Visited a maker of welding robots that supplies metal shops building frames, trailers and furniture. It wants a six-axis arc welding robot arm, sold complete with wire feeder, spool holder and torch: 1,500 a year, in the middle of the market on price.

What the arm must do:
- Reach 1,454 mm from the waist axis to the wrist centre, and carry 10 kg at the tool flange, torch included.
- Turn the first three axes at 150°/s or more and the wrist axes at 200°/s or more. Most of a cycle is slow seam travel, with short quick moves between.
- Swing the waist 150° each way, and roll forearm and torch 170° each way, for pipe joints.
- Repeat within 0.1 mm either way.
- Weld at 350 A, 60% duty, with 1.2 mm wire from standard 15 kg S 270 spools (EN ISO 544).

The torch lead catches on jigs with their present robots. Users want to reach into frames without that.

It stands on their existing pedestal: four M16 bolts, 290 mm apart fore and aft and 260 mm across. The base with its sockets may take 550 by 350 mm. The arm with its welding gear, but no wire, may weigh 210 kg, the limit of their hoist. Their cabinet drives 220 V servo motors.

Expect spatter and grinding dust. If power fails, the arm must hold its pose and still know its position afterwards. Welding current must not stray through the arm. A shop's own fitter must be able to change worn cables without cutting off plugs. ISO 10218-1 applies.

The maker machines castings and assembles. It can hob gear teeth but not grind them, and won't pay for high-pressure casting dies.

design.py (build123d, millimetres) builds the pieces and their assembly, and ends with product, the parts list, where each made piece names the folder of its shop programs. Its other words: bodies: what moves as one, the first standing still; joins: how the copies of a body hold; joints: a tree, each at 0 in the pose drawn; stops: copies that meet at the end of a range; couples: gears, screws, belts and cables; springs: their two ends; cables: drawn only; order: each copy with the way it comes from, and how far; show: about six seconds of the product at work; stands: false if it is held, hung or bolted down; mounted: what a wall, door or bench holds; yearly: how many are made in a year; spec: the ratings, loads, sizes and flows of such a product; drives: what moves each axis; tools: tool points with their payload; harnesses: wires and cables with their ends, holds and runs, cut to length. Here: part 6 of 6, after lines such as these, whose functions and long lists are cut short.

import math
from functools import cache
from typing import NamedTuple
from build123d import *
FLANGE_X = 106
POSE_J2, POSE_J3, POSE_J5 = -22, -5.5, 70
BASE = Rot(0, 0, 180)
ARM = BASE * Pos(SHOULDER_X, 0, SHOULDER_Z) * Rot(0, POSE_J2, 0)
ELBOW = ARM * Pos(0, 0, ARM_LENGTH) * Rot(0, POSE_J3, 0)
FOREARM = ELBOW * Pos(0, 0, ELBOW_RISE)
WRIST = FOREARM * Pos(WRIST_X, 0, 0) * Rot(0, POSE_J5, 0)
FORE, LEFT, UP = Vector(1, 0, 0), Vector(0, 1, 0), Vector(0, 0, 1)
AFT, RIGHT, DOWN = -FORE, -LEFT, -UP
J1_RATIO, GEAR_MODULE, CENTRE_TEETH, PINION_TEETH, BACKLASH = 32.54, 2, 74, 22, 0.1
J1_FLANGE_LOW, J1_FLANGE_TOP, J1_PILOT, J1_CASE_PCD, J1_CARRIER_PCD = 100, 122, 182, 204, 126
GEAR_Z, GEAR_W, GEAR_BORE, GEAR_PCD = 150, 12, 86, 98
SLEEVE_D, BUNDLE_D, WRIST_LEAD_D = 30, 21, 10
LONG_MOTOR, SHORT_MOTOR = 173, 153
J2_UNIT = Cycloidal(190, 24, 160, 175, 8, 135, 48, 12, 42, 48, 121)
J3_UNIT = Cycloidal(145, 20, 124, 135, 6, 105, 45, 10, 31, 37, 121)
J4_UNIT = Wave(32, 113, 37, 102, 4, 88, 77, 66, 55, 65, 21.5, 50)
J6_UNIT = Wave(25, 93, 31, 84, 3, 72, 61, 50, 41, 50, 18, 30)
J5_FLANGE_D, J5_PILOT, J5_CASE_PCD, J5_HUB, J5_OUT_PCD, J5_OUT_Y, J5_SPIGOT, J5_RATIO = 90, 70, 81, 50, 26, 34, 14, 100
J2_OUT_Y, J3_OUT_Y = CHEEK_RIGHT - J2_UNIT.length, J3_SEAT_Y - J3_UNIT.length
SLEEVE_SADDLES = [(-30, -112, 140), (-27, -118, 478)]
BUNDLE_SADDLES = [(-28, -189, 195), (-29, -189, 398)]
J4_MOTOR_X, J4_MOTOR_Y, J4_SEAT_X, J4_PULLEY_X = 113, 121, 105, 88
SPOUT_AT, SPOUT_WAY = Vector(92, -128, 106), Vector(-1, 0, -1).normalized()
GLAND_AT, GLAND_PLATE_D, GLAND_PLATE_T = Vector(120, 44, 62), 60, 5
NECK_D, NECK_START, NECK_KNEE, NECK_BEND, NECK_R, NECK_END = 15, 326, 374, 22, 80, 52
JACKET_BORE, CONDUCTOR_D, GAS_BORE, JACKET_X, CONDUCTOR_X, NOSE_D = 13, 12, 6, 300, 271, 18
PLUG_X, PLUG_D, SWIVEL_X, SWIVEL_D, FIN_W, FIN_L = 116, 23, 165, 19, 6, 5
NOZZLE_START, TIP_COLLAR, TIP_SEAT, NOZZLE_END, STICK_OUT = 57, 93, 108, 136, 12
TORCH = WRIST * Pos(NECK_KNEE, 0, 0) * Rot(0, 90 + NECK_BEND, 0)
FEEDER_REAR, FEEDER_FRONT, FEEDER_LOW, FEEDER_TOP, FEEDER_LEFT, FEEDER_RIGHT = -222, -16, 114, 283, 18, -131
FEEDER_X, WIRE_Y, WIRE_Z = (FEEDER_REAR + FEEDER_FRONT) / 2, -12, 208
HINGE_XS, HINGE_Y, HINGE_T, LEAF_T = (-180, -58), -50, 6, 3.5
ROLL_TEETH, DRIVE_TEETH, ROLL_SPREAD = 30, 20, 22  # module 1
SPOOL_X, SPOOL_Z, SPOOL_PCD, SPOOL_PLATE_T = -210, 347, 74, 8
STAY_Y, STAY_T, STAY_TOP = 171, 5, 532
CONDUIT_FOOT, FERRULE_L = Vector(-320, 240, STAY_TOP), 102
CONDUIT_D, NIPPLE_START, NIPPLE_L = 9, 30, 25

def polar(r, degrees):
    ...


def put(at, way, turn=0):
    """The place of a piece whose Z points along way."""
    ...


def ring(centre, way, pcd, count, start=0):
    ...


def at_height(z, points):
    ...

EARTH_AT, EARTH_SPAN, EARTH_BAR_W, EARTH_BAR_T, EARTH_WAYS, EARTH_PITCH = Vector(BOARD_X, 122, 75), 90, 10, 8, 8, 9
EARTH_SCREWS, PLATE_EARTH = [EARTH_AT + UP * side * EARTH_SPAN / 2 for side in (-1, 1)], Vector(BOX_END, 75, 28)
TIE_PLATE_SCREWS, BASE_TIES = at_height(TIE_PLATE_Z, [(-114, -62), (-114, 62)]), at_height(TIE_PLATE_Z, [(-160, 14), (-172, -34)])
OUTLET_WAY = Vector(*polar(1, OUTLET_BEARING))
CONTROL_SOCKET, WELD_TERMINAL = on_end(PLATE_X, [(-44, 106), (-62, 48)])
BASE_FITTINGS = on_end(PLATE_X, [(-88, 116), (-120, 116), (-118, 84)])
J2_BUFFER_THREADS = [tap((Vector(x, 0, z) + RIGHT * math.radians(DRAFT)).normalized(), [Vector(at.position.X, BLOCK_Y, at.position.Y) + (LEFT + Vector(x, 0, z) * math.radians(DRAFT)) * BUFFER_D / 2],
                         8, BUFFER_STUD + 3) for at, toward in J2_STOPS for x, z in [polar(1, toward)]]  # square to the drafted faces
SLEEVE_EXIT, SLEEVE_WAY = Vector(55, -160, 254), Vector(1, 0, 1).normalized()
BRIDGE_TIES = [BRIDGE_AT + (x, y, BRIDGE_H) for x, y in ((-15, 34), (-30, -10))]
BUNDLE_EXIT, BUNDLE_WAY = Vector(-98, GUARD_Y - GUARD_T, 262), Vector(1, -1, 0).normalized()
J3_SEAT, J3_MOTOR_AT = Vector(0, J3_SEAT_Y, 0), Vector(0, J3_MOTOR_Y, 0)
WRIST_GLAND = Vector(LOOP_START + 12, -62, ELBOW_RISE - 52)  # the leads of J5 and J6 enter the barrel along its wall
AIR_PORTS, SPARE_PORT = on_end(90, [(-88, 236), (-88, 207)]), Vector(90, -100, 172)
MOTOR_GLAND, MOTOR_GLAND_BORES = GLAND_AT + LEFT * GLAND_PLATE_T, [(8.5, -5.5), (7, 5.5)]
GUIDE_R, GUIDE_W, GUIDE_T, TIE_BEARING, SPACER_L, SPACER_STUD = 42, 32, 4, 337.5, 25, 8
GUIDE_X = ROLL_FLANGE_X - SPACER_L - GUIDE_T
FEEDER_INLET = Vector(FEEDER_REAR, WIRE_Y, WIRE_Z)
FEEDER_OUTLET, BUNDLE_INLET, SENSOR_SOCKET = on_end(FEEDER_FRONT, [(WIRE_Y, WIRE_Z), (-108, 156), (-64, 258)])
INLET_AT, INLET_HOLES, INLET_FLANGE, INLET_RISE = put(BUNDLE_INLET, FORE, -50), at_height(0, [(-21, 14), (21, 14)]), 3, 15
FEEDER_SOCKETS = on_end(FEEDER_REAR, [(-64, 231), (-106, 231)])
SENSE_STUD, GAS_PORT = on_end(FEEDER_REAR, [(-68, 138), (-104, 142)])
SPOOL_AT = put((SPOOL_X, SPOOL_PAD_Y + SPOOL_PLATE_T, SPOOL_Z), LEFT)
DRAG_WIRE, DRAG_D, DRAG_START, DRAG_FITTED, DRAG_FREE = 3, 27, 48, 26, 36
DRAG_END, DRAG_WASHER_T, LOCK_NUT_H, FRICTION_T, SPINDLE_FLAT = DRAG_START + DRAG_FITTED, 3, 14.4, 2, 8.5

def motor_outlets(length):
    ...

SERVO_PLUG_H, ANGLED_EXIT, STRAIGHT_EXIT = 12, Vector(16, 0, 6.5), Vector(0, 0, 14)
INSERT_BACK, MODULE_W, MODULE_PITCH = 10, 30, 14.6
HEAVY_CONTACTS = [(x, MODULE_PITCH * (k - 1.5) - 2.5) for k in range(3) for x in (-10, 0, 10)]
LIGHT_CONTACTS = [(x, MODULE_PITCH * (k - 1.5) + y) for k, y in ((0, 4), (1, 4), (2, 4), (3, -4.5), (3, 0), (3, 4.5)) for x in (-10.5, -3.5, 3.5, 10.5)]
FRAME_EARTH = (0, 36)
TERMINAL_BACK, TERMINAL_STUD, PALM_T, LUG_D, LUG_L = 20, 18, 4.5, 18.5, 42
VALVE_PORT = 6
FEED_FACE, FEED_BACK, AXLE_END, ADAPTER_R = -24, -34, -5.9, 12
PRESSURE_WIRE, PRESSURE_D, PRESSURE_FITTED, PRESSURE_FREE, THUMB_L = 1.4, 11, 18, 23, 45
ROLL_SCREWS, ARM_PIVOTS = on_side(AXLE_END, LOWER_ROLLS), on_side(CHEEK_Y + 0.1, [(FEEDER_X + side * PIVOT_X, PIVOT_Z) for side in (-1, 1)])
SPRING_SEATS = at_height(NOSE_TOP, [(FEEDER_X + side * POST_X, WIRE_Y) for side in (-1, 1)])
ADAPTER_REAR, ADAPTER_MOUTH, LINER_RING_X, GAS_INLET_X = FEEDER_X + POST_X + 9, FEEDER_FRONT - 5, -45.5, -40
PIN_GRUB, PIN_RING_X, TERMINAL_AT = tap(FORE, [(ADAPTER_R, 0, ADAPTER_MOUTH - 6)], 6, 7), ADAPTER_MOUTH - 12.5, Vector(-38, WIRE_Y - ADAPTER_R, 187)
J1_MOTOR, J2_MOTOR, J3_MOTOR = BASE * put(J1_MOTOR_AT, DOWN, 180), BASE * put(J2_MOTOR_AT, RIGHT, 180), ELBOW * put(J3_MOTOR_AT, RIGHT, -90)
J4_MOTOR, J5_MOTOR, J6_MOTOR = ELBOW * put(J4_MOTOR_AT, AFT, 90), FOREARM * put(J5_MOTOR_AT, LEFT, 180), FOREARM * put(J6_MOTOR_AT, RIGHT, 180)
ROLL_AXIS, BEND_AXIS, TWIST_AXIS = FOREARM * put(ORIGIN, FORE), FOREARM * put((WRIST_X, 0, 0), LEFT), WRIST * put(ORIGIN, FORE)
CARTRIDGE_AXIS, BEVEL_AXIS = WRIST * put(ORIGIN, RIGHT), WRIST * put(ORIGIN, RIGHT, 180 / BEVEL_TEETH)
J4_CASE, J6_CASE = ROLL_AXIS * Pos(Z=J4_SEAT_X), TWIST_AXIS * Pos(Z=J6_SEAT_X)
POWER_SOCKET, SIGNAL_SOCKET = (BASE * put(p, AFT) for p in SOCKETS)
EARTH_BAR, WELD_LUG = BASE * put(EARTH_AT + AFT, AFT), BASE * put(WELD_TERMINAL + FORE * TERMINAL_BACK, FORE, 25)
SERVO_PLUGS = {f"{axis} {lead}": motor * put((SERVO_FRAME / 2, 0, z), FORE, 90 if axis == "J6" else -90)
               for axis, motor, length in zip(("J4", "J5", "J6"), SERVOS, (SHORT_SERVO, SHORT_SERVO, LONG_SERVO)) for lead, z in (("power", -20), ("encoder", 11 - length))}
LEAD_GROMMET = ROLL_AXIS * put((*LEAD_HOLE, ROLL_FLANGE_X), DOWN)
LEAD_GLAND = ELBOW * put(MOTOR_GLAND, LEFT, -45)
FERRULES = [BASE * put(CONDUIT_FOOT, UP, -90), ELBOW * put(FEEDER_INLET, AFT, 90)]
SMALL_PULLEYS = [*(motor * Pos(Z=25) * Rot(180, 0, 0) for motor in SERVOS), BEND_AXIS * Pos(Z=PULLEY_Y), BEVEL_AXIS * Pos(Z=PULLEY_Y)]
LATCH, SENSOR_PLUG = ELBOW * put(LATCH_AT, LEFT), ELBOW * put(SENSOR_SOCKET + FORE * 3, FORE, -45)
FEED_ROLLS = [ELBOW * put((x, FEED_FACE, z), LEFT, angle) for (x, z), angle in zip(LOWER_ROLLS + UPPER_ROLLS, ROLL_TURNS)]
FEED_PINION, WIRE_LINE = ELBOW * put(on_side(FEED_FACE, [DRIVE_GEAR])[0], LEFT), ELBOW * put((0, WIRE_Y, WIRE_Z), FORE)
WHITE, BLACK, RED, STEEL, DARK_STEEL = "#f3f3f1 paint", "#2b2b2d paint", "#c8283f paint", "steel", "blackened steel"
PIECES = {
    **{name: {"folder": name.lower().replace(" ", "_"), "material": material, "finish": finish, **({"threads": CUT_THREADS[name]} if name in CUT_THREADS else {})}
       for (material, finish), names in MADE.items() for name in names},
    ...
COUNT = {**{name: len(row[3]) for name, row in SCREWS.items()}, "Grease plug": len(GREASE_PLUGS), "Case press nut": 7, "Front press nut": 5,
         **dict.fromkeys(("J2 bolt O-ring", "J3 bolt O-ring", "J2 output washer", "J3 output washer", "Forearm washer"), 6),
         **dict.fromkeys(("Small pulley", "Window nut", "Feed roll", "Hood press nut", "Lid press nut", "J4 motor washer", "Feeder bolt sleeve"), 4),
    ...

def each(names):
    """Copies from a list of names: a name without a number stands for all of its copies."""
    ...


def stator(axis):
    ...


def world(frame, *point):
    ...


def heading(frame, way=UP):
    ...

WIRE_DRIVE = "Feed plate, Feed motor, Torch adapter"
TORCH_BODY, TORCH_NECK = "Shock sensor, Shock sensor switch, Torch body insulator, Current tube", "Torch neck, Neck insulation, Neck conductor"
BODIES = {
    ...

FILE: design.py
    "turret": f"Turret, J1 reducer case, J1 case O-ring, J1 case bolt, Tube lip seal, {stator('J1')}, Motor O-ring-1, J1 motor bolt, J1 stop pin, Grease plug-1, "
              f"Grease plug-3, {stator('J2')}, Motor O-ring-2, J2 motor bolt, J2 reducer case, J2 case O-ring, J2 case bolt, J2 buffer, Cable guard, "
              "Guard screw, Turret lid, Turret lid screw, Bundle grommet, Blanking plug, Sleeve grommet-1, Spool bracket, Conduit stay, Spool guard screw, "
              "Spool guard, Spindle flange, Spool spindle, Spindle bolt, Drag spring, Drag washer, Drag nut, Spool cover, Spool knob, Conduit ferrule-1, Ferrule nut-1, "
              "Spool bracket bolt with thread lock, Cable bridge, Cable bridge screw with thread lock, Friction washer, Conduit nipple-1, Conduit set screw-1",
    "lower arm": "Lower arm, J2 reducer carrier, J2 output O-ring, J2 output bolt, J3 reducer carrier, J3 output O-ring, J3 output bolt, Grease plug-4, Grease plug-5, "
                 "J2 bolt O-ring, J3 bolt O-ring, J2 output washer, J3 output washer, Sleeve saddle, Bundle saddle, Saddle screw",

    "elbow": f"Elbow housing, J3 reducer case, J3 case O-ring, J3 case bolt, {stator('J3')}, Motor O-ring-3, J3 motor bolt, J3 buffer, J3 buffer screw, {stator('J4')}, "
             "J4 motor screw, J4 belt, J4 reducer case, J4 case screw, Roll bearing outer ring, Rear cover, Rear cover screw, Cable bush, Cable bush screw, Cable dome, "
             "Dome screw, Air fitting, Sleeve grommet-2, Gland plate, Gland plate screw, Motor lead gland, Wrist lead gland, Feeder bracket, "
             f"Feeder insulator, Feeder case, Feeder bolt, {WIRE_DRIVE}, Feeder cable plug, Feeder hood, Hood screw, Hood lip screw, Hood hinge leaf, "
             "Hood hinge screw, Gas valve, Gas valve nut, Arc sense socket, Arc sense nut, Round socket-2, Round socket-3, Feeder socket nut, Inlet gland, "
             "Inlet gland screw, Conduit ferrule-2, Ferrule nut-2, Wire guide, Feed roll screw, Case press nut, Hood press nut, Feeder front, Front press nut, "
             "Feeder front screw, Feed motor screw, Adapter screw, Pressure arm screw, Guide set screw, Feeder bracket screw with thread lock, "
             "Grease plug-6, J4 motor washer, Feeder bolt sleeve, Port plug, Pressure spring, Thumb screw, Liner O-ring, "
             "Power pin O-ring, Power pin set screw, Sensor socket, Sensor socket nut, Sensor plug, Feeder rear screw, Conduit nipple-2, Conduit set screw-2",
    "forearm": f"Forearm, J4 flexspline, J4 output screw, Roll liner, {stator('J5')}, {stator('J6')}, Motor plate, J5 motor screw, J6 motor screw, J5 plate screw, "
               "J6 plate screw, J5 belt, J6 belt, J5 reducer case, J5 case screw, Bend bearing outer ring, Left forearm cover, Right forearm cover, Left cover screw, Right cover screw, "
               "Cover gasket, Roll shaft, Roll bearing inner ring, Coil guide, Guide spacer, Coil guide screw with thread lock, Wrist lead grommet, Forearm dowel, Forearm washer, Forearm bolt",
    "wrist": "Wrist body, J5 flexspline, J5 output screw, Sealing cap, Bearing cartridge, Cartridge screw, Bevel bearing outer ring, Bend bearing inner ring, Bend circlip, "
             "J6 reducer case, J6 case screw, Wrist cap, Twist liner, Cartridge O-ring, Bevel lip seal, Grease plug-7, Grease plug-8, Torch cable plug, Swivel ferrule",
    "torch": f"Tool flange, J6 flexspline, J6 output screw, Wrist lip seal, Flange dowel, Torch mount, Torch mount screw, Torch pinch screw, {TORCH_BODY}, Swivel pin, "
             f"Swivel sleeve, Torch cable collar, Neck O-ring, Neck clamp, Neck clamp screw, {TORCH_NECK}, Nozzle insulator, Tip holder, Contact tip, Gas nozzle",
    "J1 centre gear": "J1 reducer sun, Centre gear, Centre gear screw, Centre bearing outer ring",
    "J1 rotor": "J1 rotor, Pinion, Pinion washer, Pinion screw with thread lock",
    "J2 rotor": "J2 rotor, J2 input gear, Input gear screw-1",
    "J3 rotor": "J3 rotor, J3 input gear, Input gear screw-2",
    "J4 input": "J4 wave generator, Large pulley, Large pulley screw",
    "J4 rotor": "J4 rotor, Small pulley-1, Pulley set screw-1",
    "J5 input": "J5 wave generator, Small pulley-4, Pulley set screw-4",
    "J5 rotor": "J5 rotor, Small pulley-2, Pulley set screw-2",
    "J6 input": "J6 wave generator, Hollow bevel gear, Hollow bevel set screw, Hollow bevel shim",
    "J6 shaft": "Bevel shaft, Bevel gear, Bevel set screw, Bevel bearing inner ring, Bevel shim, Key, Twist pulley, Pulley set screw-5",
    "J6 rotor": "J6 rotor, Small pulley-3, Pulley set screw-3",
    "feed": "Feed pinion",
    "rear arm": "Rear pressure arm",
    "front arm": "Front pressure arm",
    **{f"roll {k}": f"Feed roll-{k}" for k in range(1, 5)},
    "spool": "Spool hub, Spool driving pin, Wire spool, Hub nut",
    "lid": "Feeder lid, Feeder window, Window screw, Window nut, Lid hinge leaf, Lid hinge screw, Lid press nut, Latch housing, Latch nut",
    "latch": "Latch knob, Latch cam, Latch screw",
}


def hinge(name, parent, place, moves=None, limits=None, pose=0, **more):
    """A hinge about the Z of a place; limits count from the controller's zero."""
    span = {"range": [limit - pose for limit in limits]} if limits else {}
    return {"name": name, "type": "hinge", "on": parent, "moves": moves or name, "at": world(place), "axis": heading(place), **span, **more}


FEED_ARMS = ("rear arm", "front arm")
JOINTS = [
    hinge("J1", "base", BASE * Pos(Z=J1_FLANGE_TOP), "turret", (-167, 167)),
    hinge("J2", "turret", ARM * put((0, J2_OUT_Y, 0), LEFT), "lower arm", (-90, 155), POSE_J2),
    # The second buffer of J3 ends the bare arm's travel; with the feeder on, the controller ends it at -80
    hinge("J3", "lower arm", ELBOW * put(J3_SEAT, LEFT), "elbow", (-80, 80), POSE_J3),
    # J4 to J6 have no buffers: the controller ends their ranges.
    hinge("J4", "elbow", J4_CASE, "forearm", (-190, 190)),
    hinge("J5", "forearm", BEND_AXIS, "wrist", (-105, 130), POSE_J5),
    hinge("J6", "wrist", J6_CASE, "torch", (-210, 210)),
    hinge("J1 centre gear", "turret", BASE * Pos(Z=GEAR_Z)), hinge("J1 rotor", "turret", J1_MOTOR * Rot(180, 0, 0)),
    hinge("J2 rotor", "turret", J2_MOTOR), hinge("J3 rotor", "elbow", J3_MOTOR),
    hinge("J4 input", "elbow", J4_CASE), hinge("J4 rotor", "elbow", SMALL_PULLEYS[0]),
    hinge("J5 input", "forearm", SMALL_PULLEYS[3]), hinge("J5 rotor", "forearm", J5_MOTOR),
    hinge("J6 input", "wrist", J6_CASE), hinge("J6 shaft", "wrist", SMALL_PULLEYS[4]), hinge("J6 rotor", "forearm", J6_MOTOR),
    *(hinge(name, "elbow", ELBOW * put(p, way), limits=(0, 5)) for name, p, way in zip(FEED_ARMS, ARM_PIVOTS, (LEFT, RIGHT))),
    hinge("feed", "elbow", FEED_PINION), *(hinge(f"roll {k + 1}", body, FEED_ROLLS[k]) for k, body in enumerate(("elbow", "elbow", *FEED_ARMS))),
    hinge("spool", "turret", BASE * SPOOL_AT, holds_by=["Friction washer-1", "Spool hub-1"]),
    hinge("lid", "elbow", ELBOW * put((FEEDER_X, HINGE_Y, FEEDER_TOP + HINGE_T), FORE), limits=(0, 180), after={"latch": 90}, holds_by="hand"),
    hinge("latch", "lid", LATCH, limits=(0, 90), holds_by=["Latch housing-1", "Latch knob-1"]),
]


def couple(follows, drive, between, **more):
    return {"follows": follows, "drive": drive, "between": each(between), **more}


COUPLES = [
    couple("J1 centre gear", "J1", "J1 reducer sun, J1 reducer carrier", ratio=-J1_RATIO, unit=True),
    couple("J1 rotor", "J1 centre gear", "Pinion, Centre gear", ratio=-CENTRE_TEETH / PINION_TEETH),
    couple("J2 rotor", "J2", "J2 input gear, J2 reducer carrier", ratio=-J2_UNIT.ratio, unit=True),
    couple("J3 rotor", "J3", "J3 input gear, J3 reducer carrier", ratio=J3_UNIT.ratio, unit=True),
    couple("J4 input", "J4", "J4 wave generator, J4 flexspline", ratio=-J4_UNIT.ratio, unit=True),
    couple("J4 rotor", "J4 input", "Small pulley-1, Large pulley", belt="J4 belt-1"),
    couple("J5 input", "J5", "J5 wave generator, J5 flexspline", ratio=-J5_RATIO, unit=True),
    couple("J5 rotor", "J5 input", "Small pulley-2, Small pulley-4", belt="J5 belt-1"),
    couple("J6 input", "J6", "J6 wave generator, J6 flexspline", ratio=-J6_UNIT.ratio, unit=True),
    couple("J6 shaft", "J6 input", "Bevel gear, Hollow bevel gear", ratio=-1),
    couple("J6 rotor", "J6 shaft", "Small pulley-3, Twist pulley", belt="J6 belt-1"),
    *(couple(f"roll {k}", "feed", f"Feed roll-{k}, Feed pinion", ratio=-DRIVE_TEETH / ROLL_TEETH) for k in (1, 2)),
    *(couple(f"roll {k + 2}", f"roll {k}", f"Feed roll-{k + 2}, Feed roll-{k}", ratio=-1) for k in (1, 2)),
]
# N m at the joint: the lesser of the motor's torque through its gearing, less 20 to 35% of losses, and the reducer's rating.
DRIVES = [*({"joint": axis, "by": each(f"{axis} motor, {axis} rotor"), "rated": rated, "peak": peak, "speed": speed, "brake": True, **({"with": "J5"} if axis == "J6" else {})}
            for axis, rated, peak, speed in (("J1", 420, 1200, 169), ("J2", 572, 1029, 169), ("J3", 231, 412, 169), ("J4", 43, 92, 301), ("J5", 40, 82, 222), ("J6", 15, 25, 516))),
          {"joint": "feed", "by": each("Feed motor, Feed pinion"), "rated": 3, "peak": 6, "speed": 1750, "brake": False}]


# ================================================================ order of assembly
def fit(frame, way, travel, *names):
    """One step for each list of names, all from the same side."""
    return [{"put": each(n), "from": heading(frame, way), "travel": travel} for n in names]


def group(name, first, *steps):
    return [{"group": name, "steps": [{"put": each(first)}, *(step for some in steps for step in some)]}]


def wrist_motor(axis, motor, number):
    return group(f"{axis} drive", f"Motor plate-{number}", fit(motor, DOWN, 40, f"{stator(axis)}, {axis} rotor"), fit(motor, DOWN, 120, f"{axis} motor screw"),
                 fit(motor, UP, 30, f"Small pulley-{number + 1}"), fit(motor, FORE, 20, f"Pulley set screw-{number + 1}"))


ORDER = [step for some in (
    group("J1 reducer", "J1 reducer case, J1 reducer carrier, J1 reducer sun",
          fit(BASE, UP, 60, "J1 case O-ring", "Centre gear", "Centre gear screw", "Centre bearing inner ring, Centre bearing outer ring")),
    group("base", "Base", fit(BASE, UP, 130, "Cable tube", "Tube liner", "J1 carrier O-ring"), [{"put": ["Tie plate-1"], "path": [heading(BASE, FORE) * 60, DOWN * 40]}],
          fit(BASE, DOWN, 40, "Tie plate screw"), fit(BASE, DOWN, 90, "Tube mouth")),
    group("waist", "Turret", fit(BASE, DOWN, 120, "Tube lip seal", "J1 stop pin", "@J1 reducer", "J1 case bolt", "@base", "J1 carrier bolt")),
    [{"put": ["@waist"]}],
    fit(BASE, UP, 130, "Grease plug-1", "Cable bridge", "Cable bridge screw with thread lock"), fit(BASE, OUTLET_WAY, 30, "Grease plug-2"), fit(BASE, LEFT, 30, "Grease plug-3"),
    group("J1 drive", f"{stator('J1')}, J1 rotor", fit(BASE, DOWN, 50, "Motor O-ring-1", "Pinion", "Pinion washer", "Pinion screw with thread lock")),
    fit(BASE, UP, 420, "@J1 drive", "J1 motor bolt"),
    # The input gears of J2 and J3 are sold with the reducers, but go in on their motors' shafts
    group("J2 reducer", "J2 reducer case, J2 reducer carrier, J2 input gear", fit(BASE, LEFT, 50, "J2 case O-ring"), fit(BASE, RIGHT, 20, "J2 output O-ring")),
    *(fit(BASE, f.way, 15, f"J2 buffer-{k + 1}") for k, f in enumerate(J2_BUFFER_THREADS)), fit(BASE, RIGHT, 180, "@J2 reducer", "J2 case bolt"),
    group("J2 drive", f"{stator('J2')}, J2 rotor", fit(BASE, RIGHT, 50, "Motor O-ring-2")),
    fit(BASE, LEFT, 200, "@J2 drive", "J2 motor bolt"),
    group("lower arm", "Lower arm", fit(BASE, LEFT, 40, "J2 bolt O-ring, J3 bolt O-ring")),
    fit(BASE, RIGHT, 150, "Input gear screw-1", "@lower arm", "J2 output washer", "J2 output bolt", "Grease plug-4, Grease plug-5"),
    group("J3 reducer", "J3 reducer case, J3 reducer carrier, J3 input gear", fit(BASE, LEFT, 50, "J3 case O-ring"), fit(BASE, RIGHT, 20, "J3 output O-ring")),
    group("J3 drive", f"{stator('J3')}, J3 rotor", fit(BASE, RIGHT, 50, "Motor O-ring-3")),
    group("J4 reducer", "J4 reducer case, J4 flexspline, J4 wave generator", fit(ELBOW, AFT, 30, "Large pulley", "Large pulley screw")),
    # The finished wrist harness is wound and tied on the roll shaft on the bench. Through the barrel's window its rear plugs are led out of the gland's hole,
    # and the coil is seen; the forearm slips over its front plugs.
    group("roll shaft", "Roll shaft", fit(ELBOW, FORE, 30, "Roll bearing inner ring, Roll bearing outer ring", "Forearm dowel"),
          fit(ELBOW, AFT, 20, "Roll liner", "Guide spacer", "Wrist lead grommet"), fit(ROLL_AXIS, Vector(*polar(1, TIE_BEARING - 90)), 60, "Coil guide"),
          fit(ELBOW, AFT, 20, "Coil guide screw with thread lock")),
    group("elbow", "Elbow housing", fit(ELBOW, RIGHT, 80, "@J3 reducer", "J3 case bolt", "J3 buffer", "J3 buffer screw"), fit(ELBOW, DOWN, 20, "Grease plug-6"),
          fit(ELBOW, LEFT, 200, "@J3 drive", "J3 motor bolt"), fit(ELBOW, RIGHT, 80, "Input gear screw-2"),
          fit(ELBOW, AFT, 80, "@J4 reducer", "J4 case screw"),
          fit(ELBOW, FORE, 210, "@roll shaft", "J4 output screw", f"{stator('J4')}, J4 rotor", "J4 motor washer", "J4 motor screw"), fit(ELBOW, RIGHT, 30, "Wrist lead gland"),
          fit(ELBOW, AFT, 40, "Small pulley-1"), [{"put": ["Pulley set screw-1"], "path": [heading(ELBOW, DOWN) * 13.5, heading(ELBOW, AFT) * 40]}],
          [{"put": ["J4 belt-1"], "in_place": "wound"}]),  # belts are endless, and slip on while the motor is slid inward
    fit(ELBOW, LEFT, 120, "@elbow"), fit(ELBOW, RIGHT, 80, "J3 output washer", "J3 output bolt"),
    group("J6 reducer", "J6 reducer case, J6 flexspline, J6 wave generator", fit(WRIST, AFT, 30, "Hollow bevel shim", "Hollow bevel gear"), fit(WRIST, RIGHT, 20, "Hollow bevel set screw")),
    group("flange", "Tool flange", fit(WRIST, FORE, 20, "Flange dowel", "Wrist lip seal")),
    group("wrist", "Wrist body", fit(WRIST, FORE, 110, "Twist liner", "@J6 reducer", "Wrist cap", "J6 case screw", "@flange", "J6 output screw"),
          fit(WRIST, UP, 30, "Grease plug-7"), fit(WRIST, DOWN, 30, "Grease plug-8")),
    # The outer bearing goes on the shaft first, and into the cartridge by its outer ring; the inner one is pressed by both rings at once.
    group("shaft and bearing", "Bevel shaft", fit(WRIST, LEFT, 50, "Bevel bearing inner ring-2, Bevel bearing outer ring-2")),
    group("bevel shaft", "Bearing cartridge", fit(WRIST, RIGHT, 70, "@shaft and bearing"),
          fit(WRIST, LEFT, 30, "Bevel bearing inner ring-1, Bevel bearing outer ring-1"), fit(WRIST, RIGHT, 70, "Bevel lip seal"),
          fit(WRIST, LEFT, 30, "Cartridge O-ring", "Bevel shim"), fit(BEVEL_AXIS, FORE, 50, "Key"),
          fit(WRIST, LEFT, 30, "Bevel gear"), fit(BEVEL_AXIS, FORE, 50, "Bevel set screw")),
    wrist_motor("J5", J5_MOTOR, 1), wrist_motor("J6", J6_MOTOR, 2),
    fit(FOREARM, FORE, 200, "Forearm", "Forearm washer", "Forearm bolt"), fit(WRIST, FORE, 130, "@wrist"),
    fit(FOREARM, LEFT, 70, "J5 reducer case, J5 flexspline, J5 wave generator", "J5 case screw", "Small pulley-4"),
    fit(FOREARM, RIGHT, 140, "J5 output screw", "Sealing cap", "@bevel shaft", "Cartridge screw", "Bend bearing inner ring, Bend bearing outer ring", "Bend circlip", "Twist pulley"),
    [{"put": [f"Pulley set screw-{k + 1}"], "path": [heading(SMALL_PULLEYS[k], FORE) * out, heading(SMALL_PULLEYS[k]) * 30]} for k, out in ((3, 14), (4, 27))],
    # Each wrist motor is plugged outside the forearm, on its long leads, and draws them in with it.
    fit(FOREARM, LEFT, 140, "@J5 drive", "J5 plate screw"), fit(FOREARM, RIGHT, 140, "@J6 drive", "J6 plate screw"),
    [{"put": each("J5 belt, J6 belt"), "in_place": "wound"}],
    fit(ELBOW, LEFT, 40, "Gland plate", "Gland plate screw"),
    fit(ELBOW, AFT, 60, "Rear cover", "Rear cover screw", "Cable bush", "Cable bush screw", "Feeder bracket", "Feeder bracket screw with thread lock"),
    *(group(f"{name.lower()} rolls", f"{name} pressure arm", fit(ELBOW, RIGHT, 25, f"Feed roll-{k + 2}"), fit(ELBOW, DOWN, 10, f"Feed roll-{k}")) for name, k in (("Rear", 1), ("Front", 2))),
    group("wire drive", f"{WIRE_DRIVE}, Feed pinion", fit(ELBOW, AFT, 140, "Wire guide-3", "Wire guide-2", "Wire guide-1"),
          fit(ELBOW, RIGHT, 30, "Adapter screw"), fit(ELBOW, LEFT, 30, "Guide set screw", "Feed motor screw", "@rear rolls", "@front rolls", "Pressure arm screw", "Feed roll screw"),
          fit(ELBOW, UP, 60, "Pressure spring", "Thumb screw"), fit(ELBOW, FORE, 30, "Liner O-ring")),
    group("feeder front", "Feeder front", fit(ELBOW, DOWN, 10, "Front press nut-1"), fit(ELBOW, UP, 10, "Front press nut-2, Front press nut-3"),
          fit(ELBOW, AFT, 10, "Front press nut-4, Front press nut-5")),
    group("feeder case", "Feeder case", fit(ELBOW, FORE, 10, ", ".join(f"Case press nut-{k}" for k in range(4, 8))),
          fit(ELBOW, UP, 10, "Case press nut-2, Case press nut-3", "@feeder front"), fit(ELBOW, DOWN, 10, "Case press nut-1", "Feeder front screw"),
          fit(ELBOW, AFT, 30, "Round socket-2, Round socket-3, Arc sense socket, Conduit ferrule-2", "Feeder rear screw"),
          fit(ELBOW, FORE, 40, "Feeder socket nut, Arc sense nut, Ferrule nut-2", "Gas valve", "Inlet gland", "Inlet gland screw", "Sensor socket, Sensor plug"),
          fit(ELBOW, AFT, 40, "Gas valve nut, Sensor socket nut")),
    fit(ELBOW, UP, 200, "Feeder insulator", "@feeder case", "Feeder bolt sleeve", "@wire drive"), fit(ELBOW, DOWN, 30, "Feeder bolt"),
    # The arm harness comes finished and tested from the bench. It is threaded up through the turret, and the dome slips over its free end; before the
    # dome's screws go in, the leads are drawn on through the gland plate and plugged. Slit grommets and the split gland close round it afterwards.
    fit(BASE, RIGHT, 90, "Cable guard", "Bundle grommet, Blanking plug"),
    group("dome", "Cable dome", fit(ELBOW, AFT, 20, "Air fitting, Port plug")),
    fit(BASE, AFT, 80, "Battery board", "Board screw", "Earth washer-1, Earth washer-2", "Earth bar", "Earth screw"), fit(ELBOW, RIGHT, 110, "@dome"),
    fit(BASE, SLEEVE_WAY, 20, "Sleeve grommet-1"), fit(ELBOW, SPOUT_WAY, 20, "Sleeve grommet-2"), fit(ELBOW, LEFT, 40, "Motor lead gland"),
    group("connector plate", "Connector plate", fit(BASE, AFT, 60, "Socket housing, Socket frame, Socket insert", "Signal socket housing, Signal socket insert", "Socket screw",
                                                    "Round socket-1, Welding terminal, Bulkhead fitting"),
          fit(BASE, FORE, 40, "Base socket nut, Fitting nut", "Earth washer-3", "Plate earth screw", "Welding lug", "Welding lug washer", "Welding lug nut")),
    fit(BASE, AFT, 60, "@connector plate", "Connector plate screw"),
    group("power pin", "Feeder cable plug", fit(ELBOW, AFT, 10, "Power pin O-ring")), fit(ELBOW, FORE, 22, "@power pin"), fit(ELBOW, LEFT, 30, "Power pin set screw"),
    # The torch cable is pushed in from the wrist, power pin first. The mount slips over its swivel, on to which the torch body is screwed.
    fit(WRIST, FORE, 110, "Torch cable plug, Swivel ferrule, Swivel pin, Swivel sleeve, Torch cable collar", "Torch mount", "Torch mount screw"),
    group("torch neck", TORCH_NECK, fit(WRIST, AFT, 20, "Neck O-ring")),
    fit(WRIST, FORE, 120, TORCH_BODY, "Neck clamp", "@torch neck"), fit(WRIST, RIGHT, 40, "Torch pinch screw, Neck clamp screw"),
    fit(TORCH, UP, 100, "Nozzle insulator", "Tip holder", "Contact tip", "Gas nozzle"),
    fit(BASE, RIGHT, 90, "Sleeve saddle, Bundle saddle", "Saddle screw", "Guard screw"),
    fit(BASE, UP, 40, "Turret lid", "Turret lid screw"),
    fit(ELBOW, RIGHT, 110, "Dome screw", "Cover gasket-2", "Right forearm cover", "Right cover screw"), fit(ELBOW, LEFT, 40, "Cover gasket-1", "Left forearm cover", "Left cover screw"),
    group("lid", "Feeder lid", fit(ELBOW, RIGHT, 20, "Feeder window"), fit(ELBOW, LEFT, 20, "Window screw", "Latch housing, Latch knob"),
          fit(ELBOW, RIGHT, 20, "Window nut", "Latch nut", "Latch cam", "Latch screw"), fit(ELBOW, DOWN, 10, "Lid press nut")),
    group("hood", "Feeder hood", fit(ELBOW, DOWN, 10, "Hood press nut")),
    fit(ELBOW, RIGHT, 100, "@hood"), fit(ELBOW, DOWN, 15, "Hood lip screw"),
    fit(ELBOW, UP, 170, "Hood screw", "@lid", "Hood hinge leaf, Lid hinge leaf", "Hood hinge screw, Lid hinge screw"),
    group("spindle", "Spindle flange", fit(BASE, RIGHT, 140, "Spool spindle")),
    group("spool holder", "Spool bracket", fit(BASE, RIGHT, 140, "@spindle", "Conduit stay", "Spindle bolt"),
          fit(BASE, UP, 30, "Conduit ferrule-1"), fit(BASE, DOWN, 20, "Ferrule nut-1"),
          fit(BASE, LEFT, 130, "Spool guard", "Spool guard screw", "Spool hub", "Spool driving pin", "Friction washer", "Drag spring", "Drag washer", "Drag nut")),
    fit(BASE, LEFT, 130, "@spool holder", "Spool bracket bolt with thread lock", "Wire spool", "Hub nut", "Spool cover", "Spool knob"),
    *(fit(p, UP, 90, f"Conduit nipple-{k + 1}") + fit(p, FORE, 20, f"Conduit set screw-{k + 1}") for k, p in enumerate(FERRULES)),
) for step in some]

PRESSED = ["Cable tube, Base", "Tube liner, Cable tube", "Tube mouth, Cable tube", "Tube lip seal, Turret", "J1 stop pin, Turret", "Centre bearing outer ring, J1 reducer sun",
           "Roll bearing inner ring, Roll shaft", "Roll liner, Roll shaft",
           "Twist liner, Wrist body", "Bend bearing inner ring, Bearing cartridge", "Sealing cap, Wrist body", "Wrist lip seal, Tool flange", "Bevel lip seal, Bearing cartridge",
           *(f"Bevel bearing outer ring-{k}, Bearing cartridge" for k in (1, 2)), *(f"Bevel bearing inner ring-{k}, Bevel shaft" for k in (1, 2)),
           "Flange dowel, Tool flange", "Forearm dowel, Roll shaft", "Spool spindle, Spindle flange", "Spool driving pin, Spool hub",
           # Grommets also have a lip that springs out behind the wall
           "Bundle grommet, Cable guard", "Blanking plug, Cable guard", "Sleeve grommet-1, Turret", "Sleeve grommet-2, Cable dome", "Wrist lead grommet, Roll shaft",
           *(f"{name} press nut-{k}, Feeder {name.lower()}" for name in ("Case", "Front", "Hood", "Lid") for k in range(1, COUNT[f"{name} press nut"] + 1))]


# ================================================================ wiring
def end(frame, copy, by, at, out, row=None, **more):
    return {"on": each(copy)[0], "by": by, "at": world(frame, Vector(at)), "out": heading(frame, out), **({"row": heading(frame, row)} if row else {}), **more}


def hold(frame, at, along, **how):
    return {"at": world(frame, Vector(at)), "along": heading(frame, along), **how}


def led(frame, *points):
    return [world(frame, Vector(p)) for p in points]


def covered(cover, *via):
    return {"via": list(via), "cover": cover}


def placed(frame, points):
    """The places of an end's pins."""
    return {str(k + 1): p for k, p in enumerate(led(frame, *points))}


def motor_ends(axis, place, length):
    return {f"{axis} {lead}": end(place, f"{axis} motor", plug, at, FORE, drawn=f"{axis} {lead} plug-1", keyed="by the length of its lead")
            for (lead, plug), at in zip((("power", "M17 4"), ("brake", "M12 2"), ("encoder", "M8 8")), motor_outlets(length))}


def servo_ends(axis):
    return {name: end(SERVO_PLUGS[name], f"{axis} motor", plug, *((STRAIGHT_EXIT, UP) if name == "J6 power" else (ANGLED_EXIT, FORE)), drawn=f"{name} plug-1",
                      keyed="by the length of its lead") for name, plug in ((f"{axis} power", "M17 6"), (f"{axis} encoder", "M8 8"))}


WRIST_PAIRS = [("J5 power pair", "Mini-Fit 2x3", -146, 226), ("J6 power pair", "Mini-Fit 2x3", -126, 226),
               ("J5 signal pair", "Micro-Fit 2x4", -146, 242), ("J6 signal pair", "Micro-Fit 2x4", -126, 242)]


def wrist_pairs(side, other):
    """The plug pairs in the dome, where the wrist harness parts from the arm's."""
    return {name: {"by": plug, "at": world(ELBOW, 170, y, z), "out": heading(ELBOW, FORE * side), "row": heading(ELBOW, LEFT), "body": "elbow", "mates": f"{other}.{name}",
                   "keyed": "the arm harness has the plugs of J5 and the receptacles of J6"} for name, plug, y, z in WRIST_PAIRS}


def after_dome(ends):
    return {name: {**entry, "after": "@dome"} for name, entry in ends.items()}


def pins(name, first, count):
    return [f"{name}.{first + n}" for n in range(count)]


def base_pins(k):
    """Phases, earth, brake and encoder backup of one axis, in the base; likewise at its motor, and in the dome."""
    phases = pins("power", 3 * k + 1, 3) if k < 3 else pins("light power", 4 * k + 1, 3)
    return phases + pins("earth", k + 3, 1) + pins("light power", 2 * k + 1, 2) + pins("battery", 2 * k + 1, 2)


def motor_pins(k):
    axis = f"J{k + 1}"
    return (pins(f"{axis} power", 1, 4) + pins(f"{axis} brake", 1, 2) if k < 3 else pins(f"{axis} power", 1, 6)) + pins(f"{axis} encoder", 6, 2)


def pair_pins(k):
    return pins(f"J{k + 1} power pair", 1, 6) + pins(f"J{k + 1} signal pair", 6, 2)


MOTOR_LEADS = (("1.5 mm2", 6, 0.9), ("1.5 mm2", 7.5, 0.9), ("1.5 mm2", 4.5, 0.9), ("0.5 mm2", 1.6, 0.3), ("0.5 mm2", 1.6, 0.3), ("0.5 mm2", 2.8, 0.3))


def motor_wires(k, start, finish):
    axis, (size, amps, brake_amps) = f"J{k + 1}", MOTOR_LEADS[k]
    wires = [*((f"{axis} {phase}", f"{size} PTFE flex 600 V black", amps) for phase in "UVW"), ("PE", f"{size} PTFE flex green-yellow"),
             *((f"{axis} BRAKE{pole}", "AWG24 PTFE flex 600 V black", brake_amps) for pole in "+-"), ("VBAT", "AWG26 PTFE flex red", 0.001), ("GND", "AWG26 PTFE flex black", 0.001)]
    return [[net, a, b, *more] for (net, *more), a, b in zip(wires, start, finish)]


def encoder_cable(name, start, first, finish, signals=("SD+", "SD-")):
    """The drain wire of its screen has a way of its own in every plug."""
    cores = zip(("5V", "0V", *signals, "SCREEN"), ("red", "black", "blue", "white", "bare"), (0.1, 0.1, 0.02, 0.02, 0))
    return {"kind": "2x2x0.14 screened robot cable with drain wire", "d": 4, "from": start, "to": finish,
            "cores": [[f"{name} {net}", str(first + n), str(1 + n), colour, amps] for n, (net, colour, amps) in enumerate(cores)]}


def hose(start, finish, d=6):
    return {"kind": f"PU hose {d}x{d * 2 / 3:.2g}", "d": d, "from": start, "to": finish}


def saddled(spots, d, name):
    return {f"{name.lower()} {k + 1}": hold(ARM, Vector(p) + RIGHT * d / 2, UP, by=f"{name}-{k + 1}") for k, p in enumerate(spots)}


LEADS, ARM_SLEEVE = ("power", "brake", "encoder"), f"grey sleeve {SLEEVE_D - 1}"
ARM_HARNESS = {
    "name": "Arm", "after": "Earth screw-1",
    "ends": {
        **{name: end(POWER_SOCKET, "Socket housing", f"heavy-duty {len(contacts)}", (0, y, -INSERT_BACK), DOWN, LEFT, drawn="Socket insert-1", amps=amps, mm2=mm2,
                     pins=placed(POWER_SOCKET, at_height(-INSERT_BACK, contacts)))
           for name, contacts, y, amps, mm2 in (("power", HEAVY_CONTACTS, -10, 40, 6), ("light power", LIGHT_CONTACTS, 10, 10, 2.5))},
        "signal": end(SIGNAL_SOCKET, "Signal socket housing", "heavy-duty 40", DOWN * INSERT_BACK, DOWN, LEFT, drawn="Signal socket insert-1", amps=10),
        "leading earth": end(POWER_SOCKET, "Socket frame", "ferrule", (*FRAME_EARTH, -INSERT_BACK), DOWN),
        "plate earth": end(BASE, "Plate earth screw", "ring M5", PLATE_EARTH + FORE, UP, FORE),
        "earth": end(EARTH_BAR, "Earth bar", "ferrule", (-EARTH_BAR_W / 2, 0, EARTH_BAR_T / 2), AFT, RIGHT, pitch=EARTH_PITCH),
        "battery": {"board": "Battery board-1", "ref": "J1"},
        **{f"air in {k}": end(BASE, f"Bulkhead fitting-{k + 1}", "fitting", BASE_FITTINGS[k] + FORE * 14, FORE) for k in (1, 2)},
        **{f"air out {k}": end(ELBOW, f"Air fitting-{k}", "fitting", AIR_PORTS[k - 1] + FORE * 7, FORE) for k in (1, 2)},
        **motor_ends("J1", J1_MOTOR, SHORT_MOTOR), **motor_ends("J2", J2_MOTOR, LONG_MOTOR),
        **after_dome({**motor_ends("J3", J3_MOTOR, SHORT_MOTOR), **servo_ends("J4"), **wrist_pairs(-1, "Wrist")}),
    },
    "holds": {
        "base tie": hold(BASE, BASE_TIES[0] + UP * 12, FORE, tie="Tie plate-1"),
        "waist tie": hold(BASE, BRIDGE_TIES[0] + UP * 11, AFT, tie="Cable bridge-1"),
        "J2 fork": hold(BASE, (22, 104, 372), (1, 0.3, 1.6)),
        "turret exit": hold(BASE, SLEEVE_EXIT - SLEEVE_WAY * 4, SLEEVE_WAY, by="Sleeve grommet-1", after="Sleeve grommet-1"),
        **saddled(SLEEVE_SADDLES, SLEEVE_D, "Sleeve saddle"),
        "spout": hold(ELBOW, SPOUT_AT - SPOUT_WAY * 4, -SPOUT_WAY, by="Sleeve grommet-2", after="Sleeve grommet-2"),
        "dome fork": hold(ELBOW, SPOUT_AT - SPOUT_WAY * 56, -SPOUT_WAY),
        **{name: hold(LEAD_GLAND, (x, 0, 6), UP, by="Motor lead gland-1", after="Motor lead gland-1") for name, (_, x) in zip(("J3 gland", "J4 gland"), MOTOR_GLAND_BORES)},
        "J3 fork": hold(ELBOW, (104, 84, -184), (-1, 0, -1.2)),
        "J4 fork": hold(ELBOW, (190, 118, 120), (1, 0.2, 1.6)),
    },
    "runs": [  # the leads of the base's plate let it swing open by a hand's width, to change the cells
        ["power", 185, "base tie"], ["light power", 180, "base tie"], ["signal", 160, "base tie"], ["battery", 180, *led(BASE, (-238, -90, 40), (-206, -20, 30)), "base tie"],
        ["earth", 135, "base tie"], ["leading earth", 130, *led(BASE, (-236, 84, 40)), "earth"], ["plate earth", 130, *led(BASE, (-256, 72, 96)), "earth"],
        *([f"air in {k}", 260, *led(BASE, (-242, -92, BASE_FITTINGS[k].Z - 6), (-215, -20, 62)), "base tie"] for k in (1, 2)),
        covered("braid", "base tie", 458, *led(BASE, (-66, 14, 32), (-24, 13, 48), (-7, 11, 95), (-7, 11, 200), (-36, 20, 262)), "waist tie"),
        *(covered("sleeve", "waist tie", length, *led(BASE, (-132, 60, z)), f"J1 {lead}") for lead, length, z in zip(LEADS, (120, 150, 185), (238, 258, 276))),
        covered("sleeve", "waist tie", 300, *led(BASE, (-142, 34, 280), (-80, 44, 330)), "J2 fork"),
        *(covered("sleeve", "J2 fork", length, f"J2 {lead}") for lead, length in zip(LEADS, (100, 120, 150))),
        covered("braid", "waist tie", 440, *led(BASE, (-160, -10, 244), (-158, -96, 218), (-95, -156, 210), (-10, -160, 208)), "turret exit"),
        covered(ARM_SLEEVE, "turret exit", 385, *led(BASE, (128, -162, 340), (166, -162, 440)), "sleeve saddle 1"),
        covered(ARM_SLEEVE, "sleeve saddle 1", 355, *led(ARM, (-34, -146, 310)), "sleeve saddle 2"),
        covered(ARM_SLEEVE, "sleeve saddle 2", 342, *led(ELBOW, (4, -164, 0)), "spout"),
        ["spout", 52, "dome fork"],
        *(covered("tape", "dome fork", length, *led(ELBOW, (168, -130, 162), (196, -98, 148), (195, -54, 139), (170, -16, 112), GLAND_AT + (off, -24, off + 6)), name)
          for name, length, off in (("J3 gland", 298, -4), ("J4 gland", 294, 4))),
        *(["dome fork", length, *led(ELBOW, (156, -112, AIR_PORTS[k - 1].Z - 26)), f"air out {k}"] for k, length in ((1, 155), (2, 130))),
        covered("sleeve", "J3 gland", 275, *led(ELBOW, (114, 96, 10), (124, 90, -110)), "J3 fork"),
        *(covered("sleeve", "J3 fork", length, f"J3 {lead}") for lead, length in zip(LEADS, (150, 160, 180))),
        covered("sleeve", "J4 gland", 115, "J4 fork"),
        *(covered("sleeve", "J4 fork", length, *led(ELBOW, (x, J4_MOTOR_Y, 160)), f"J4 {lead}") for lead, length, x in (("power", 88, 192), ("encoder", 160, 274))),
        *(["dome fork", length, *led(ELBOW, (x, y, 205)), name] for (name, _, y, _), length, x in zip(WRIST_PAIRS, (108, 104, 127, 123), (138, 138, 130, 130))),
    ],
    "wires": [["PE", "leading earth.1", "earth.1", "2.5 mm2 green-yellow"], ["PE", "plate earth.1", "earth.2", "2.5 mm2 green-yellow"],
              *(wire for k in range(6) for wire in motor_wires(k, base_pins(k), motor_pins(k) if k < 4 else pair_pins(k)))],
    "cables": [*(encoder_cable(f"J{k + 1}", "signal", 5 * k + 1, f"J{k + 1} encoder" if k < 4 else f"J{k + 1} signal pair") for k in range(6)),
               *(hose(f"air in {k}", f"air out {k}") for k in (1, 2))],
}

# The coil round the roll shaft: 2.2 turns at the middle of J4's range, half a turn more or less at its ends.
COIL_R, COIL_SWEEP, COIL_END = 39, 360 + 90 + TIE_BEARING, GUIDE_X - WRIST_LEAD_D / 2
COIL = [(WRIST_GLAND.X + 4 + (COIL_END - WRIST_GLAND.X - 4) * a / COIL_SWEEP, *polar(max(COIL_R, 52 - a / 12), a - 90)) for a in range(30, int(COIL_SWEEP) - 20, 45)]
WRIST_HARNESS = {
    "name": "Wrist", "after": "Coil guide screw with thread lock-1",
    "ends": {**after_dome(wrist_pairs(1, "Arm")), **servo_ends("J5"), **servo_ends("J6")},
    "holds": {
        "gland": hold(ELBOW, WRIST_GLAND + RIGHT * 4, LEFT, by="Wrist lead gland-1", after="Wrist lead gland-1"),
        "guide": hold(ROLL_AXIS, (*polar(GUIDE_R, TIE_BEARING), COIL_END), (*polar(1, TIE_BEARING + 90), 0), tie="Coil guide-1"),
        "flange": hold(LEAD_GROMMET, DOWN * 5, DOWN, by="Wrist lead grommet-1", after="Wrist lead grommet-1"),
        "root fork": hold(FOREARM, (277, -18, 34), (1, -0.4, 0)),
    },
    "runs": [
        *([name, length, *led(ELBOW, (x, y, 204), (174, -112, 174)), "gland"] for (name, _, y, _), length, x in zip(WRIST_PAIRS, (154, 144, 178, 168), (204, 204, 212, 212))),
        covered("sleeve", "gland", 600, *led(FOREARM, *COIL), "guide"),
        covered("sleeve", "guide", 124, *led(FOREARM, (207, 36, 22), (209, 6, 39)), "flange"),
        covered("sleeve", "flange", 31.5, "root fork"),
        covered("sleeve", "root fork", 158, *led(FOREARM, (285, -52, 62), (285, -20, 76)), "J5 power"),
        covered("sleeve", "root fork", 220, *led(FOREARM, (294, -44, 33), (326, -62, 38), (308, -86, 50)), "J5 encoder"),
        covered("sleeve", "root fork", 158, *led(FOREARM, (300, -66, 70), (326, -50, 72)), "J6 power"),
        covered("sleeve", "root fork", 168, *led(FOREARM, (325, -52, 28), (359, -30, 38)), "J6 encoder"),
    ],
    "wires": [wire for k in (4, 5) for wire in motor_wires(k, pair_pins(k), motor_pins(k))],
    "cables": [encoder_cable(f"J{k + 1}", f"J{k + 1} signal pair", 1, f"J{k + 1} encoder") for k in (4, 5)],
}

# Eight fine ropes share 350 A at 60% duty, which heats as 271 A do; they bear twice the twist of two thick cores.
WELD_ROPES, WELD_CORE, WELD_AMPS = 8, "10 mm2 PTFE flex black", 34


def weld_ropes(start, finish):
    return [["WELD+", f"{start}.{n + 1}", f"{finish}.{n + 1}", WELD_CORE, WELD_AMPS] for n in range(WELD_ROPES)]


def round_socket(frame, copy, at):
    """Its solder cups stand on two circles, 3.4 apart at least."""
    back = at + FORE * 16
    return end(frame, copy, "solder", back, FORE, LEFT, pins=placed(frame, ring(back, FORE, 12.4, 11) + ring(back, FORE, 5.8, 5)), amps=9, mm2=1)


# pin, net, size, amps, and where it ends in the feeder
FEEDER_NETS = [(1, "FEED+", "1 mm2", 5.5, "motor.1"), (2, "FEED-", "1 mm2", 5.5, "motor.2"), (3, "GAS+", "AWG24", 0.25, "valve.1"), (4, "GAS-", "AWG24", 0.25, "valve.2"),
               (5, "SHOCK+", "AWG24", 0.02, "shock.1"), (6, "SHOCK-", "AWG24", 0.02, "shock.2"), (7, "INCH+", "AWG24", 0.02, "remote.1"), (8, "INCH-", "AWG24", 0.02, "remote.2"),
               (9, "AUX+", "AWG24", 0.5, "aux.1"), (10, "AUX-", "AWG24", 0.5, "aux.2"), (11, "SENSE", "AWG24", 0.01, "sense.1")]
LUG_MOUTH, BUNDLE_SLEEVE = Vector(LUG_L, 0, LUG_D / 2), f"sleeve {BUNDLE_D - 1}"
WELDING_BUNDLE = {
    "name": "Welding bundle", "after": "Earth screw-1",
    "ends": {  # the bared ropes are compacted into one lug at the base, and into two ferrules at the feeder
        "current": end(WELD_LUG, "Welding lug", "weld", LUG_MOUTH, FORE, pins=placed(WELD_LUG, [LUG_MOUTH, *ring(LUG_MOUTH, FORE, 10, WELD_ROPES - 1)])),
        "gas": end(BASE, "Bulkhead fitting-1", "fitting", BASE_FITTINGS[0] + FORE * 14, FORE),
        "control": round_socket(BASE, "Round socket-1", CONTROL_SOCKET),
        "adapter": end(ELBOW, "Torch adapter", "screw", TERMINAL_AT, RIGHT, FORE,
                       pins=placed(ELBOW, [p for side in (-1, 1) for p in ring(TERMINAL_AT + FORE * 6.5 * side, RIGHT, 6.2, WELD_ROPES // 2, 45)])),
        "shock": end(ELBOW, "Sensor socket", "solder", SENSOR_SOCKET + AFT * 12, AFT, LEFT),
        "motor": end(ELBOW, "Feed motor", "Mini-Fit 2", (FEEDER_X + 28, FEED_BACK - 30, 235), FORE, UP, fitted_in_place=True),
        "encoder": end(ELBOW, "Feed motor", "JST PA 5", (FEEDER_X + 28, FEED_BACK - 30, 260), FORE, UP, fitted_in_place=True),
        "valve": end(ELBOW, "Gas valve", "JST SM 2", GAS_PORT + (19, 0, 38), UP, FORE, fitted_in_place=True),
        "valve in": end(ELBOW, "Gas valve", "fitting", GAS_PORT + (36, -VALVE_PORT, 0), FORE),
        **{name: round_socket(ELBOW, f"Round socket-{k + 2}", FEEDER_SOCKETS[k]) for k, name in enumerate(("remote", "aux"))},
        "sense": end(ELBOW, "Arc sense socket", "solder", SENSE_STUD + FORE * 14, FORE),
    },

    "holds": {
        "base tie": hold(BASE, BASE_TIES[1] + UP * 11, FORE, tie="Tie plate-1"),
        "bridge tie": hold(BASE, BRIDGE_TIES[1] + UP * 11, AFT, tie="Cable bridge-1"),
        "guard": hold(BASE, BUNDLE_EXIT + BUNDLE_WAY * 14, BUNDLE_WAY, by="Bundle grommet-1"),
        **saddled(BUNDLE_SADDLES, BUNDLE_D, "Bundle saddle"),
        "inlet": hold(ELBOW * INLET_AT, (0, -23, INLET_RISE), LEFT, by="Inlet gland-1"),
        "front fork": hold(ELBOW, (-36, -82, 178), (-0.6, 0.7, 0.4)),
        "rear fork": hold(ELBOW, (FEEDER_X - 20, -108, 186), AFT),
    },
    "runs": [
        ["current", 150, "base tie"], ["gas", 215, "base tie"], covered("braid", "control", 195, "base tie"),
        ["base tie", 506, *led(BASE, (-56, -30, 28), (-4, -18, 46), (12, -8, 98), (12, -8, 205), (-28, -12, 272)), "bridge tie"],
        covered(BUNDLE_SLEEVE, "bridge tie", 262, *led(BASE, (-172, -80, 258), (-142, -146, 262)), "guard"),
        covered(BUNDLE_SLEEVE, "guard", 575, *led(BASE, (20, -226, 300), (110, -216, 365), (135, -208, 440), (120, -202, 530)), "bundle saddle 1"),
        covered(BUNDLE_SLEEVE, "bundle saddle 1", 204, *led(ARM, (-29, -203, 300)), "bundle saddle 2"),
        covered(BUNDLE_SLEEVE, "bundle saddle 2", 400, *led(ELBOW, (-20, -204, 0)), "inlet"),
        ["inlet", 72, "front fork"], ["front fork", 61, "adapter"],
        *(["front fork", length, *led(ELBOW, via), name] for name, length, via in (
            ("shock", 100, (-58, -70, 225)), ("motor", 85, (-54, -68, 210)), ("encoder", 115, (-48, -66, 228)), ("rear fork", 125, (-72, -90, 194)), ("valve in", 180, (-76, -92, 176)))),
        *(["rear fork", length, name] for name, length in (("valve", 75), ("remote", 100), ("aux", 90), ("sense", 100))),
    ],
    "wires": [*weld_ropes("current", "adapter"), *([net, f"control.{pin}", to, f"{size} PTFE flex black", amps] for pin, net, size, amps, to in FEEDER_NETS)],
    "cables": [hose("gas", "valve in"), encoder_cable("FEED", "control", 12, "encoder", "AB")],
}
GAS_HOSE = {
    "name": "Gas hose", "after": "Feeder bolt-1",
    "ends": {"valve": end(ELBOW, "Gas valve", "fitting", GAS_PORT + (36, VALVE_PORT, 0), FORE),
             "adapter": end(ELBOW, "Torch adapter", "fitting", (GAS_INLET_X, WIRE_Y - ADAPTER_R, WIRE_Z), RIGHT)},
    "holds": {},
    "runs": [["valve", 235, *led(ELBOW, (-128, -96, 158), (-84, -106, 208), (-46, -84, 210)), "adapter"]],
    "cables": [hose("valve", "adapter")],
}

# A coaxial cable: the ropes are laid round the hose, in whose bore of 6 the gas flows round the wire's liner of 4.
# The shock sensor's pair lies between the ropes; it leaves the feeder's plug as a lead of its own, and crosses the swivel on slip rings.
def coaxial(frame, z):
    return placed(frame, ring(UP * z, UP, 12.8, WELD_ROPES) + ring(UP * z, UP, 17, 2, 180 / WELD_ROPES))


def shock_pair(start, first, finish, last):
    return [[f"SHOCK{pole}", f"{start}.{first + n}", f"{finish}.{last + n}", "AWG24 PTFE flex black", 0.02] for n, pole in enumerate("+-")]


# The slack that J5 needs bows up between the prongs
TORCH_CABLE = {
    "name": "Torch cable", "after": "Gas nozzle-1",
    "ends": {"feeder": end(WIRE_LINE, "Torch adapter", "mould", UP * (FEEDER_FRONT + 38), UP, drawn="Feeder cable plug-1", pins=coaxial(WIRE_LINE, FEEDER_FRONT + 38)),
             "torch": end(TWIST_AXIS, "Swivel ferrule", "mould", UP * PLUG_X, DOWN, drawn="Torch cable plug-1", pins=coaxial(TWIST_AXIS, PLUG_X)),
             "socket": end(SENSOR_PLUG, "Sensor socket", "M8 2", ANGLED_EXIT, FORE, drawn="Sensor plug-1")},
    "holds": {},
    "runs": [covered("sleeve", "feeder", 786, *led(FOREARM, (180, 0, -4), (300, 0, -6), (450, 0, 0), (570, 0, 40), (630, 0, 18)), "torch"),
             covered("sleeve", "socket", 85, *led(ELBOW, (34, -28, 220)), "feeder")],
    "wires": [*weld_ropes("feeder", "torch"), *shock_pair("socket", 1, "feeder", WELD_ROPES + 1), *shock_pair("feeder", WELD_ROPES + 1, "torch", WELD_ROPES + 1)],
    "cables": [{"kind": f"PTFE hose 8x{GAS_BORE} black", "d": 8, "from": "feeder", "to": "torch"}],
}
SHOCK_LEAD = {
    "name": "Shock lead", "after": "Gas nozzle-1",
    "ends": {"slip rings": end(TWIST_AXIS, "Torch cable collar", "lead", (15.75, 0, 173), FORE, LEFT, pitch=2),
             "switch": end(TWIST_AXIS, "Shock sensor switch", "screw", (18.5, 14, 239), DOWN, LEFT, pitch=3)},
    "holds": {},
    "runs": [covered("sleeve", "slip rings", 78, *led(TWIST_AXIS, (27, 6, 196)), "switch")],
    "wires": shock_pair("slip rings", 1, "switch", 1),
}
HARNESSES = [ARM_HARNESS, WRIST_HARNESS, WELDING_BUNDLE, GAS_HOSE, TORCH_CABLE, SHOCK_LEAD]

# It is 1.9 m long, for the 1.55 m that J2 and J3 can put between the ferrules; its slack stands out to the left
CONDUIT = [["turret", world(FERRULES[0], 0, 0, NIPPLE_START + NIPPLE_L), UP],
           *([body, world(BASE, p), heading(BASE, way)] for body, p, way in (
               ("turret", (-371, 289, 769), (-0.7, 0.55, 0.45)), ("turret", (-453, 398, 772), (-0.4, 0.9, -0.3)), ("turret", (-722, 655, 772), (-0.9, -0.3, -0.25)),
               ("elbow", (-687, 101, 753), (0, -1, 0.1)), ("elbow", (-684, -20, 815), (0.25, -0.6, 0.75)))),
           ["elbow", world(FERRULES[1], 0, 0, NIPPLE_START + NIPPLE_L), heading(ELBOW, FORE)]]

product = {
    "name": "Six-axis arc welding robot arm",
    "yearly": 1500,
    "pieces": PIECES,
    "bodies": {name: each(names) for name, names in BODIES.items()},
    "joins": [[*each(pair), "press"] for pair in PRESSED] + [[*each(pair), "clamp"] for pair in ("Torch mount, Torch body insulator", "Neck clamp, Shock sensor", "Neck clamp, Torch neck")]
             + [[*each(pair), "snap"] for pair in ("Tube mouth, Cable tube", "Bend circlip, Bearing cartridge")],
    "joints": JOINTS,
    "stops": [{"joint": "lid", "at": 180, "between": ["Lid hinge leaf-1", "Hood hinge leaf-1"]},
              *({"joint": name, "at": 0, "between": [f"Feed roll-{k + 3}", f"Feed roll-{k + 1}"]} for k, name in enumerate(FEED_ARMS))],
    "couples": COUPLES,
    "springs": [{"copy": "Drag spring-1", "from": ["turret", world(BASE * SPOOL_AT, 0, 0, DRAG_START)], "to": ["turret", world(BASE * SPOOL_AT, 0, 0, DRAG_END)]},
                *({"copy": f"Pressure spring-{k + 1}", "from": [FEED_ARMS[k], world(ELBOW, p)], "to": ["elbow", world(ELBOW, p + UP * PRESSURE_FITTED)]} for k, p in enumerate(SPRING_SEATS))],
    "drives": DRIVES,
    "tools": [{"on": "Tool flange-1", "at": world(WRIST, FLANGE_X, 0, 0), "payload_kg": 10}],
    "harnesses": HARNESSES,
    # All rails come from the controller's cabinet and the welding supply, and end at the base's plate:
    #   servo channels 1 to 6, 3 x 220 V: 6, 7.5, 4.5, 1.6, 1.6 and 2.8 A (three times that for seconds), socket 1 (40 A contacts for J1 to J3, 10 A for the rest), harnesses Arm and Wrist, to the motors J1 to J6
    #   protective earth: the leading contact of socket 1's frame, to the earth bar on the base, and from there to the plate and every motor
    #   brake outputs 1 to 6, 24 V: 0.9 A for J1 to J3 and 0.3 A for J4 to J6, socket 1, same harnesses; the two-channel stop circuit cuts these and the servo channels
    #   encoder inputs 1 to 6, 5 V 0.1 A and a data pair each, whose screen has a contact of its own, socket 2, same harnesses; 3.6 V backup from the battery board
    #   welding supply, 350 A at 60% duty, 32 V (80 V with no arc), isolated from the mains: welding terminal, harnesses Welding bundle and Torch cable, the swivel, to the contact tip; the work carries the return
    #   feeder driver, 24 V 5.5 A, with its encoder input, the gas valve's output (24 V 0.25 A) and the shock sensor's stop input: round socket 1, same harnesses and Shock lead
    "cables": [
        {"d": 9, "finish": "black rubber", "through": CONDUIT},
        {"d": 1.2, "finish": "copper", "through": [["turret", world(BASE, CONDUIT_FOOT.X, CONDUIT_FOOT.Y, z), UP] for z in (SPOOL_Z + 68, STAY_TOP)]},
        {"d": 1.2, "finish": "copper", "through": [["elbow", world(ELBOW, p), heading(ELBOW, FORE)] for p in (FEEDER_INLET, (ADAPTER_REAR, WIRE_Y, WIRE_Z))]},
        # The wire's liner, before and behind the torch cable that it runs through.
        {"d": 4, "finish": STEEL, "through": [["elbow", world(WIRE_LINE, 0, 0, z), heading(WIRE_LINE)] for z in (ADAPTER_REAR, FEEDER_FRONT + 38)]},
        {"d": 4, "finish": STEEL, "through": [*(["torch", world(TWIST_AXIS, 0, 0, z), heading(TWIST_AXIS)] for z in (PLUG_X, NECK_KNEE - 16)),
                                              *(["torch", world(TORCH, 0, 0, z), heading(TORCH)] for z in (16, TIP_SEAT - 8))]},
        {"d": 1.2, "finish": "copper", "through": [["torch", world(TORCH, 0, 0, z), heading(TORCH)] for z in (TIP_SEAT, NOZZLE_END + STICK_OUT)]},
    ],
    "order": ORDER,
    "show": [
        {"move": {"J1": -35, "J2": 52, "J3": 8, "J4": 35, "J5": -25, "J6": -110}, "seconds": 1.5},
        {"move": {"J1": 0, "J2": 40, "J3": 24, "J4": 0, "J5": -32, "J6": 0, "feed": -1080, "spool": 84}, "seconds": 1.5, "steady": True},
        {"move": {"J1": 35, "J2": 52, "J3": 8, "J4": -35, "J5": -25, "J6": 110, "feed": -2160, "spool": 168}, "seconds": 1.5, "steady": True},
        {"move": {"J1": 0, "J2": 0, "J3": 0, "J4": 0, "J5": 0, "J6": 0}, "seconds": 1.5},
    ],
    "stands": False,
    "mounted": ["Base-1"],
    "spec": {"grams": 185000, "volts": 220, "watts": 2700,
             "flows": [{"of": "argon", "bar": 0.2, "in": world(WIRE_LINE, 2 - ADAPTER_R, 0, GAS_INLET_X), "out": world(WIRE_LINE, 0, 0, FEEDER_FRONT + 36), "bore": 2},
                       {"of": "argon", "bar": 0.2, "in": world(TWIST_AXIS, 0, 0, 120), "out": world(TORCH, 5.2, 0, NOZZLE_END - 3), "bore": 2}]},
}
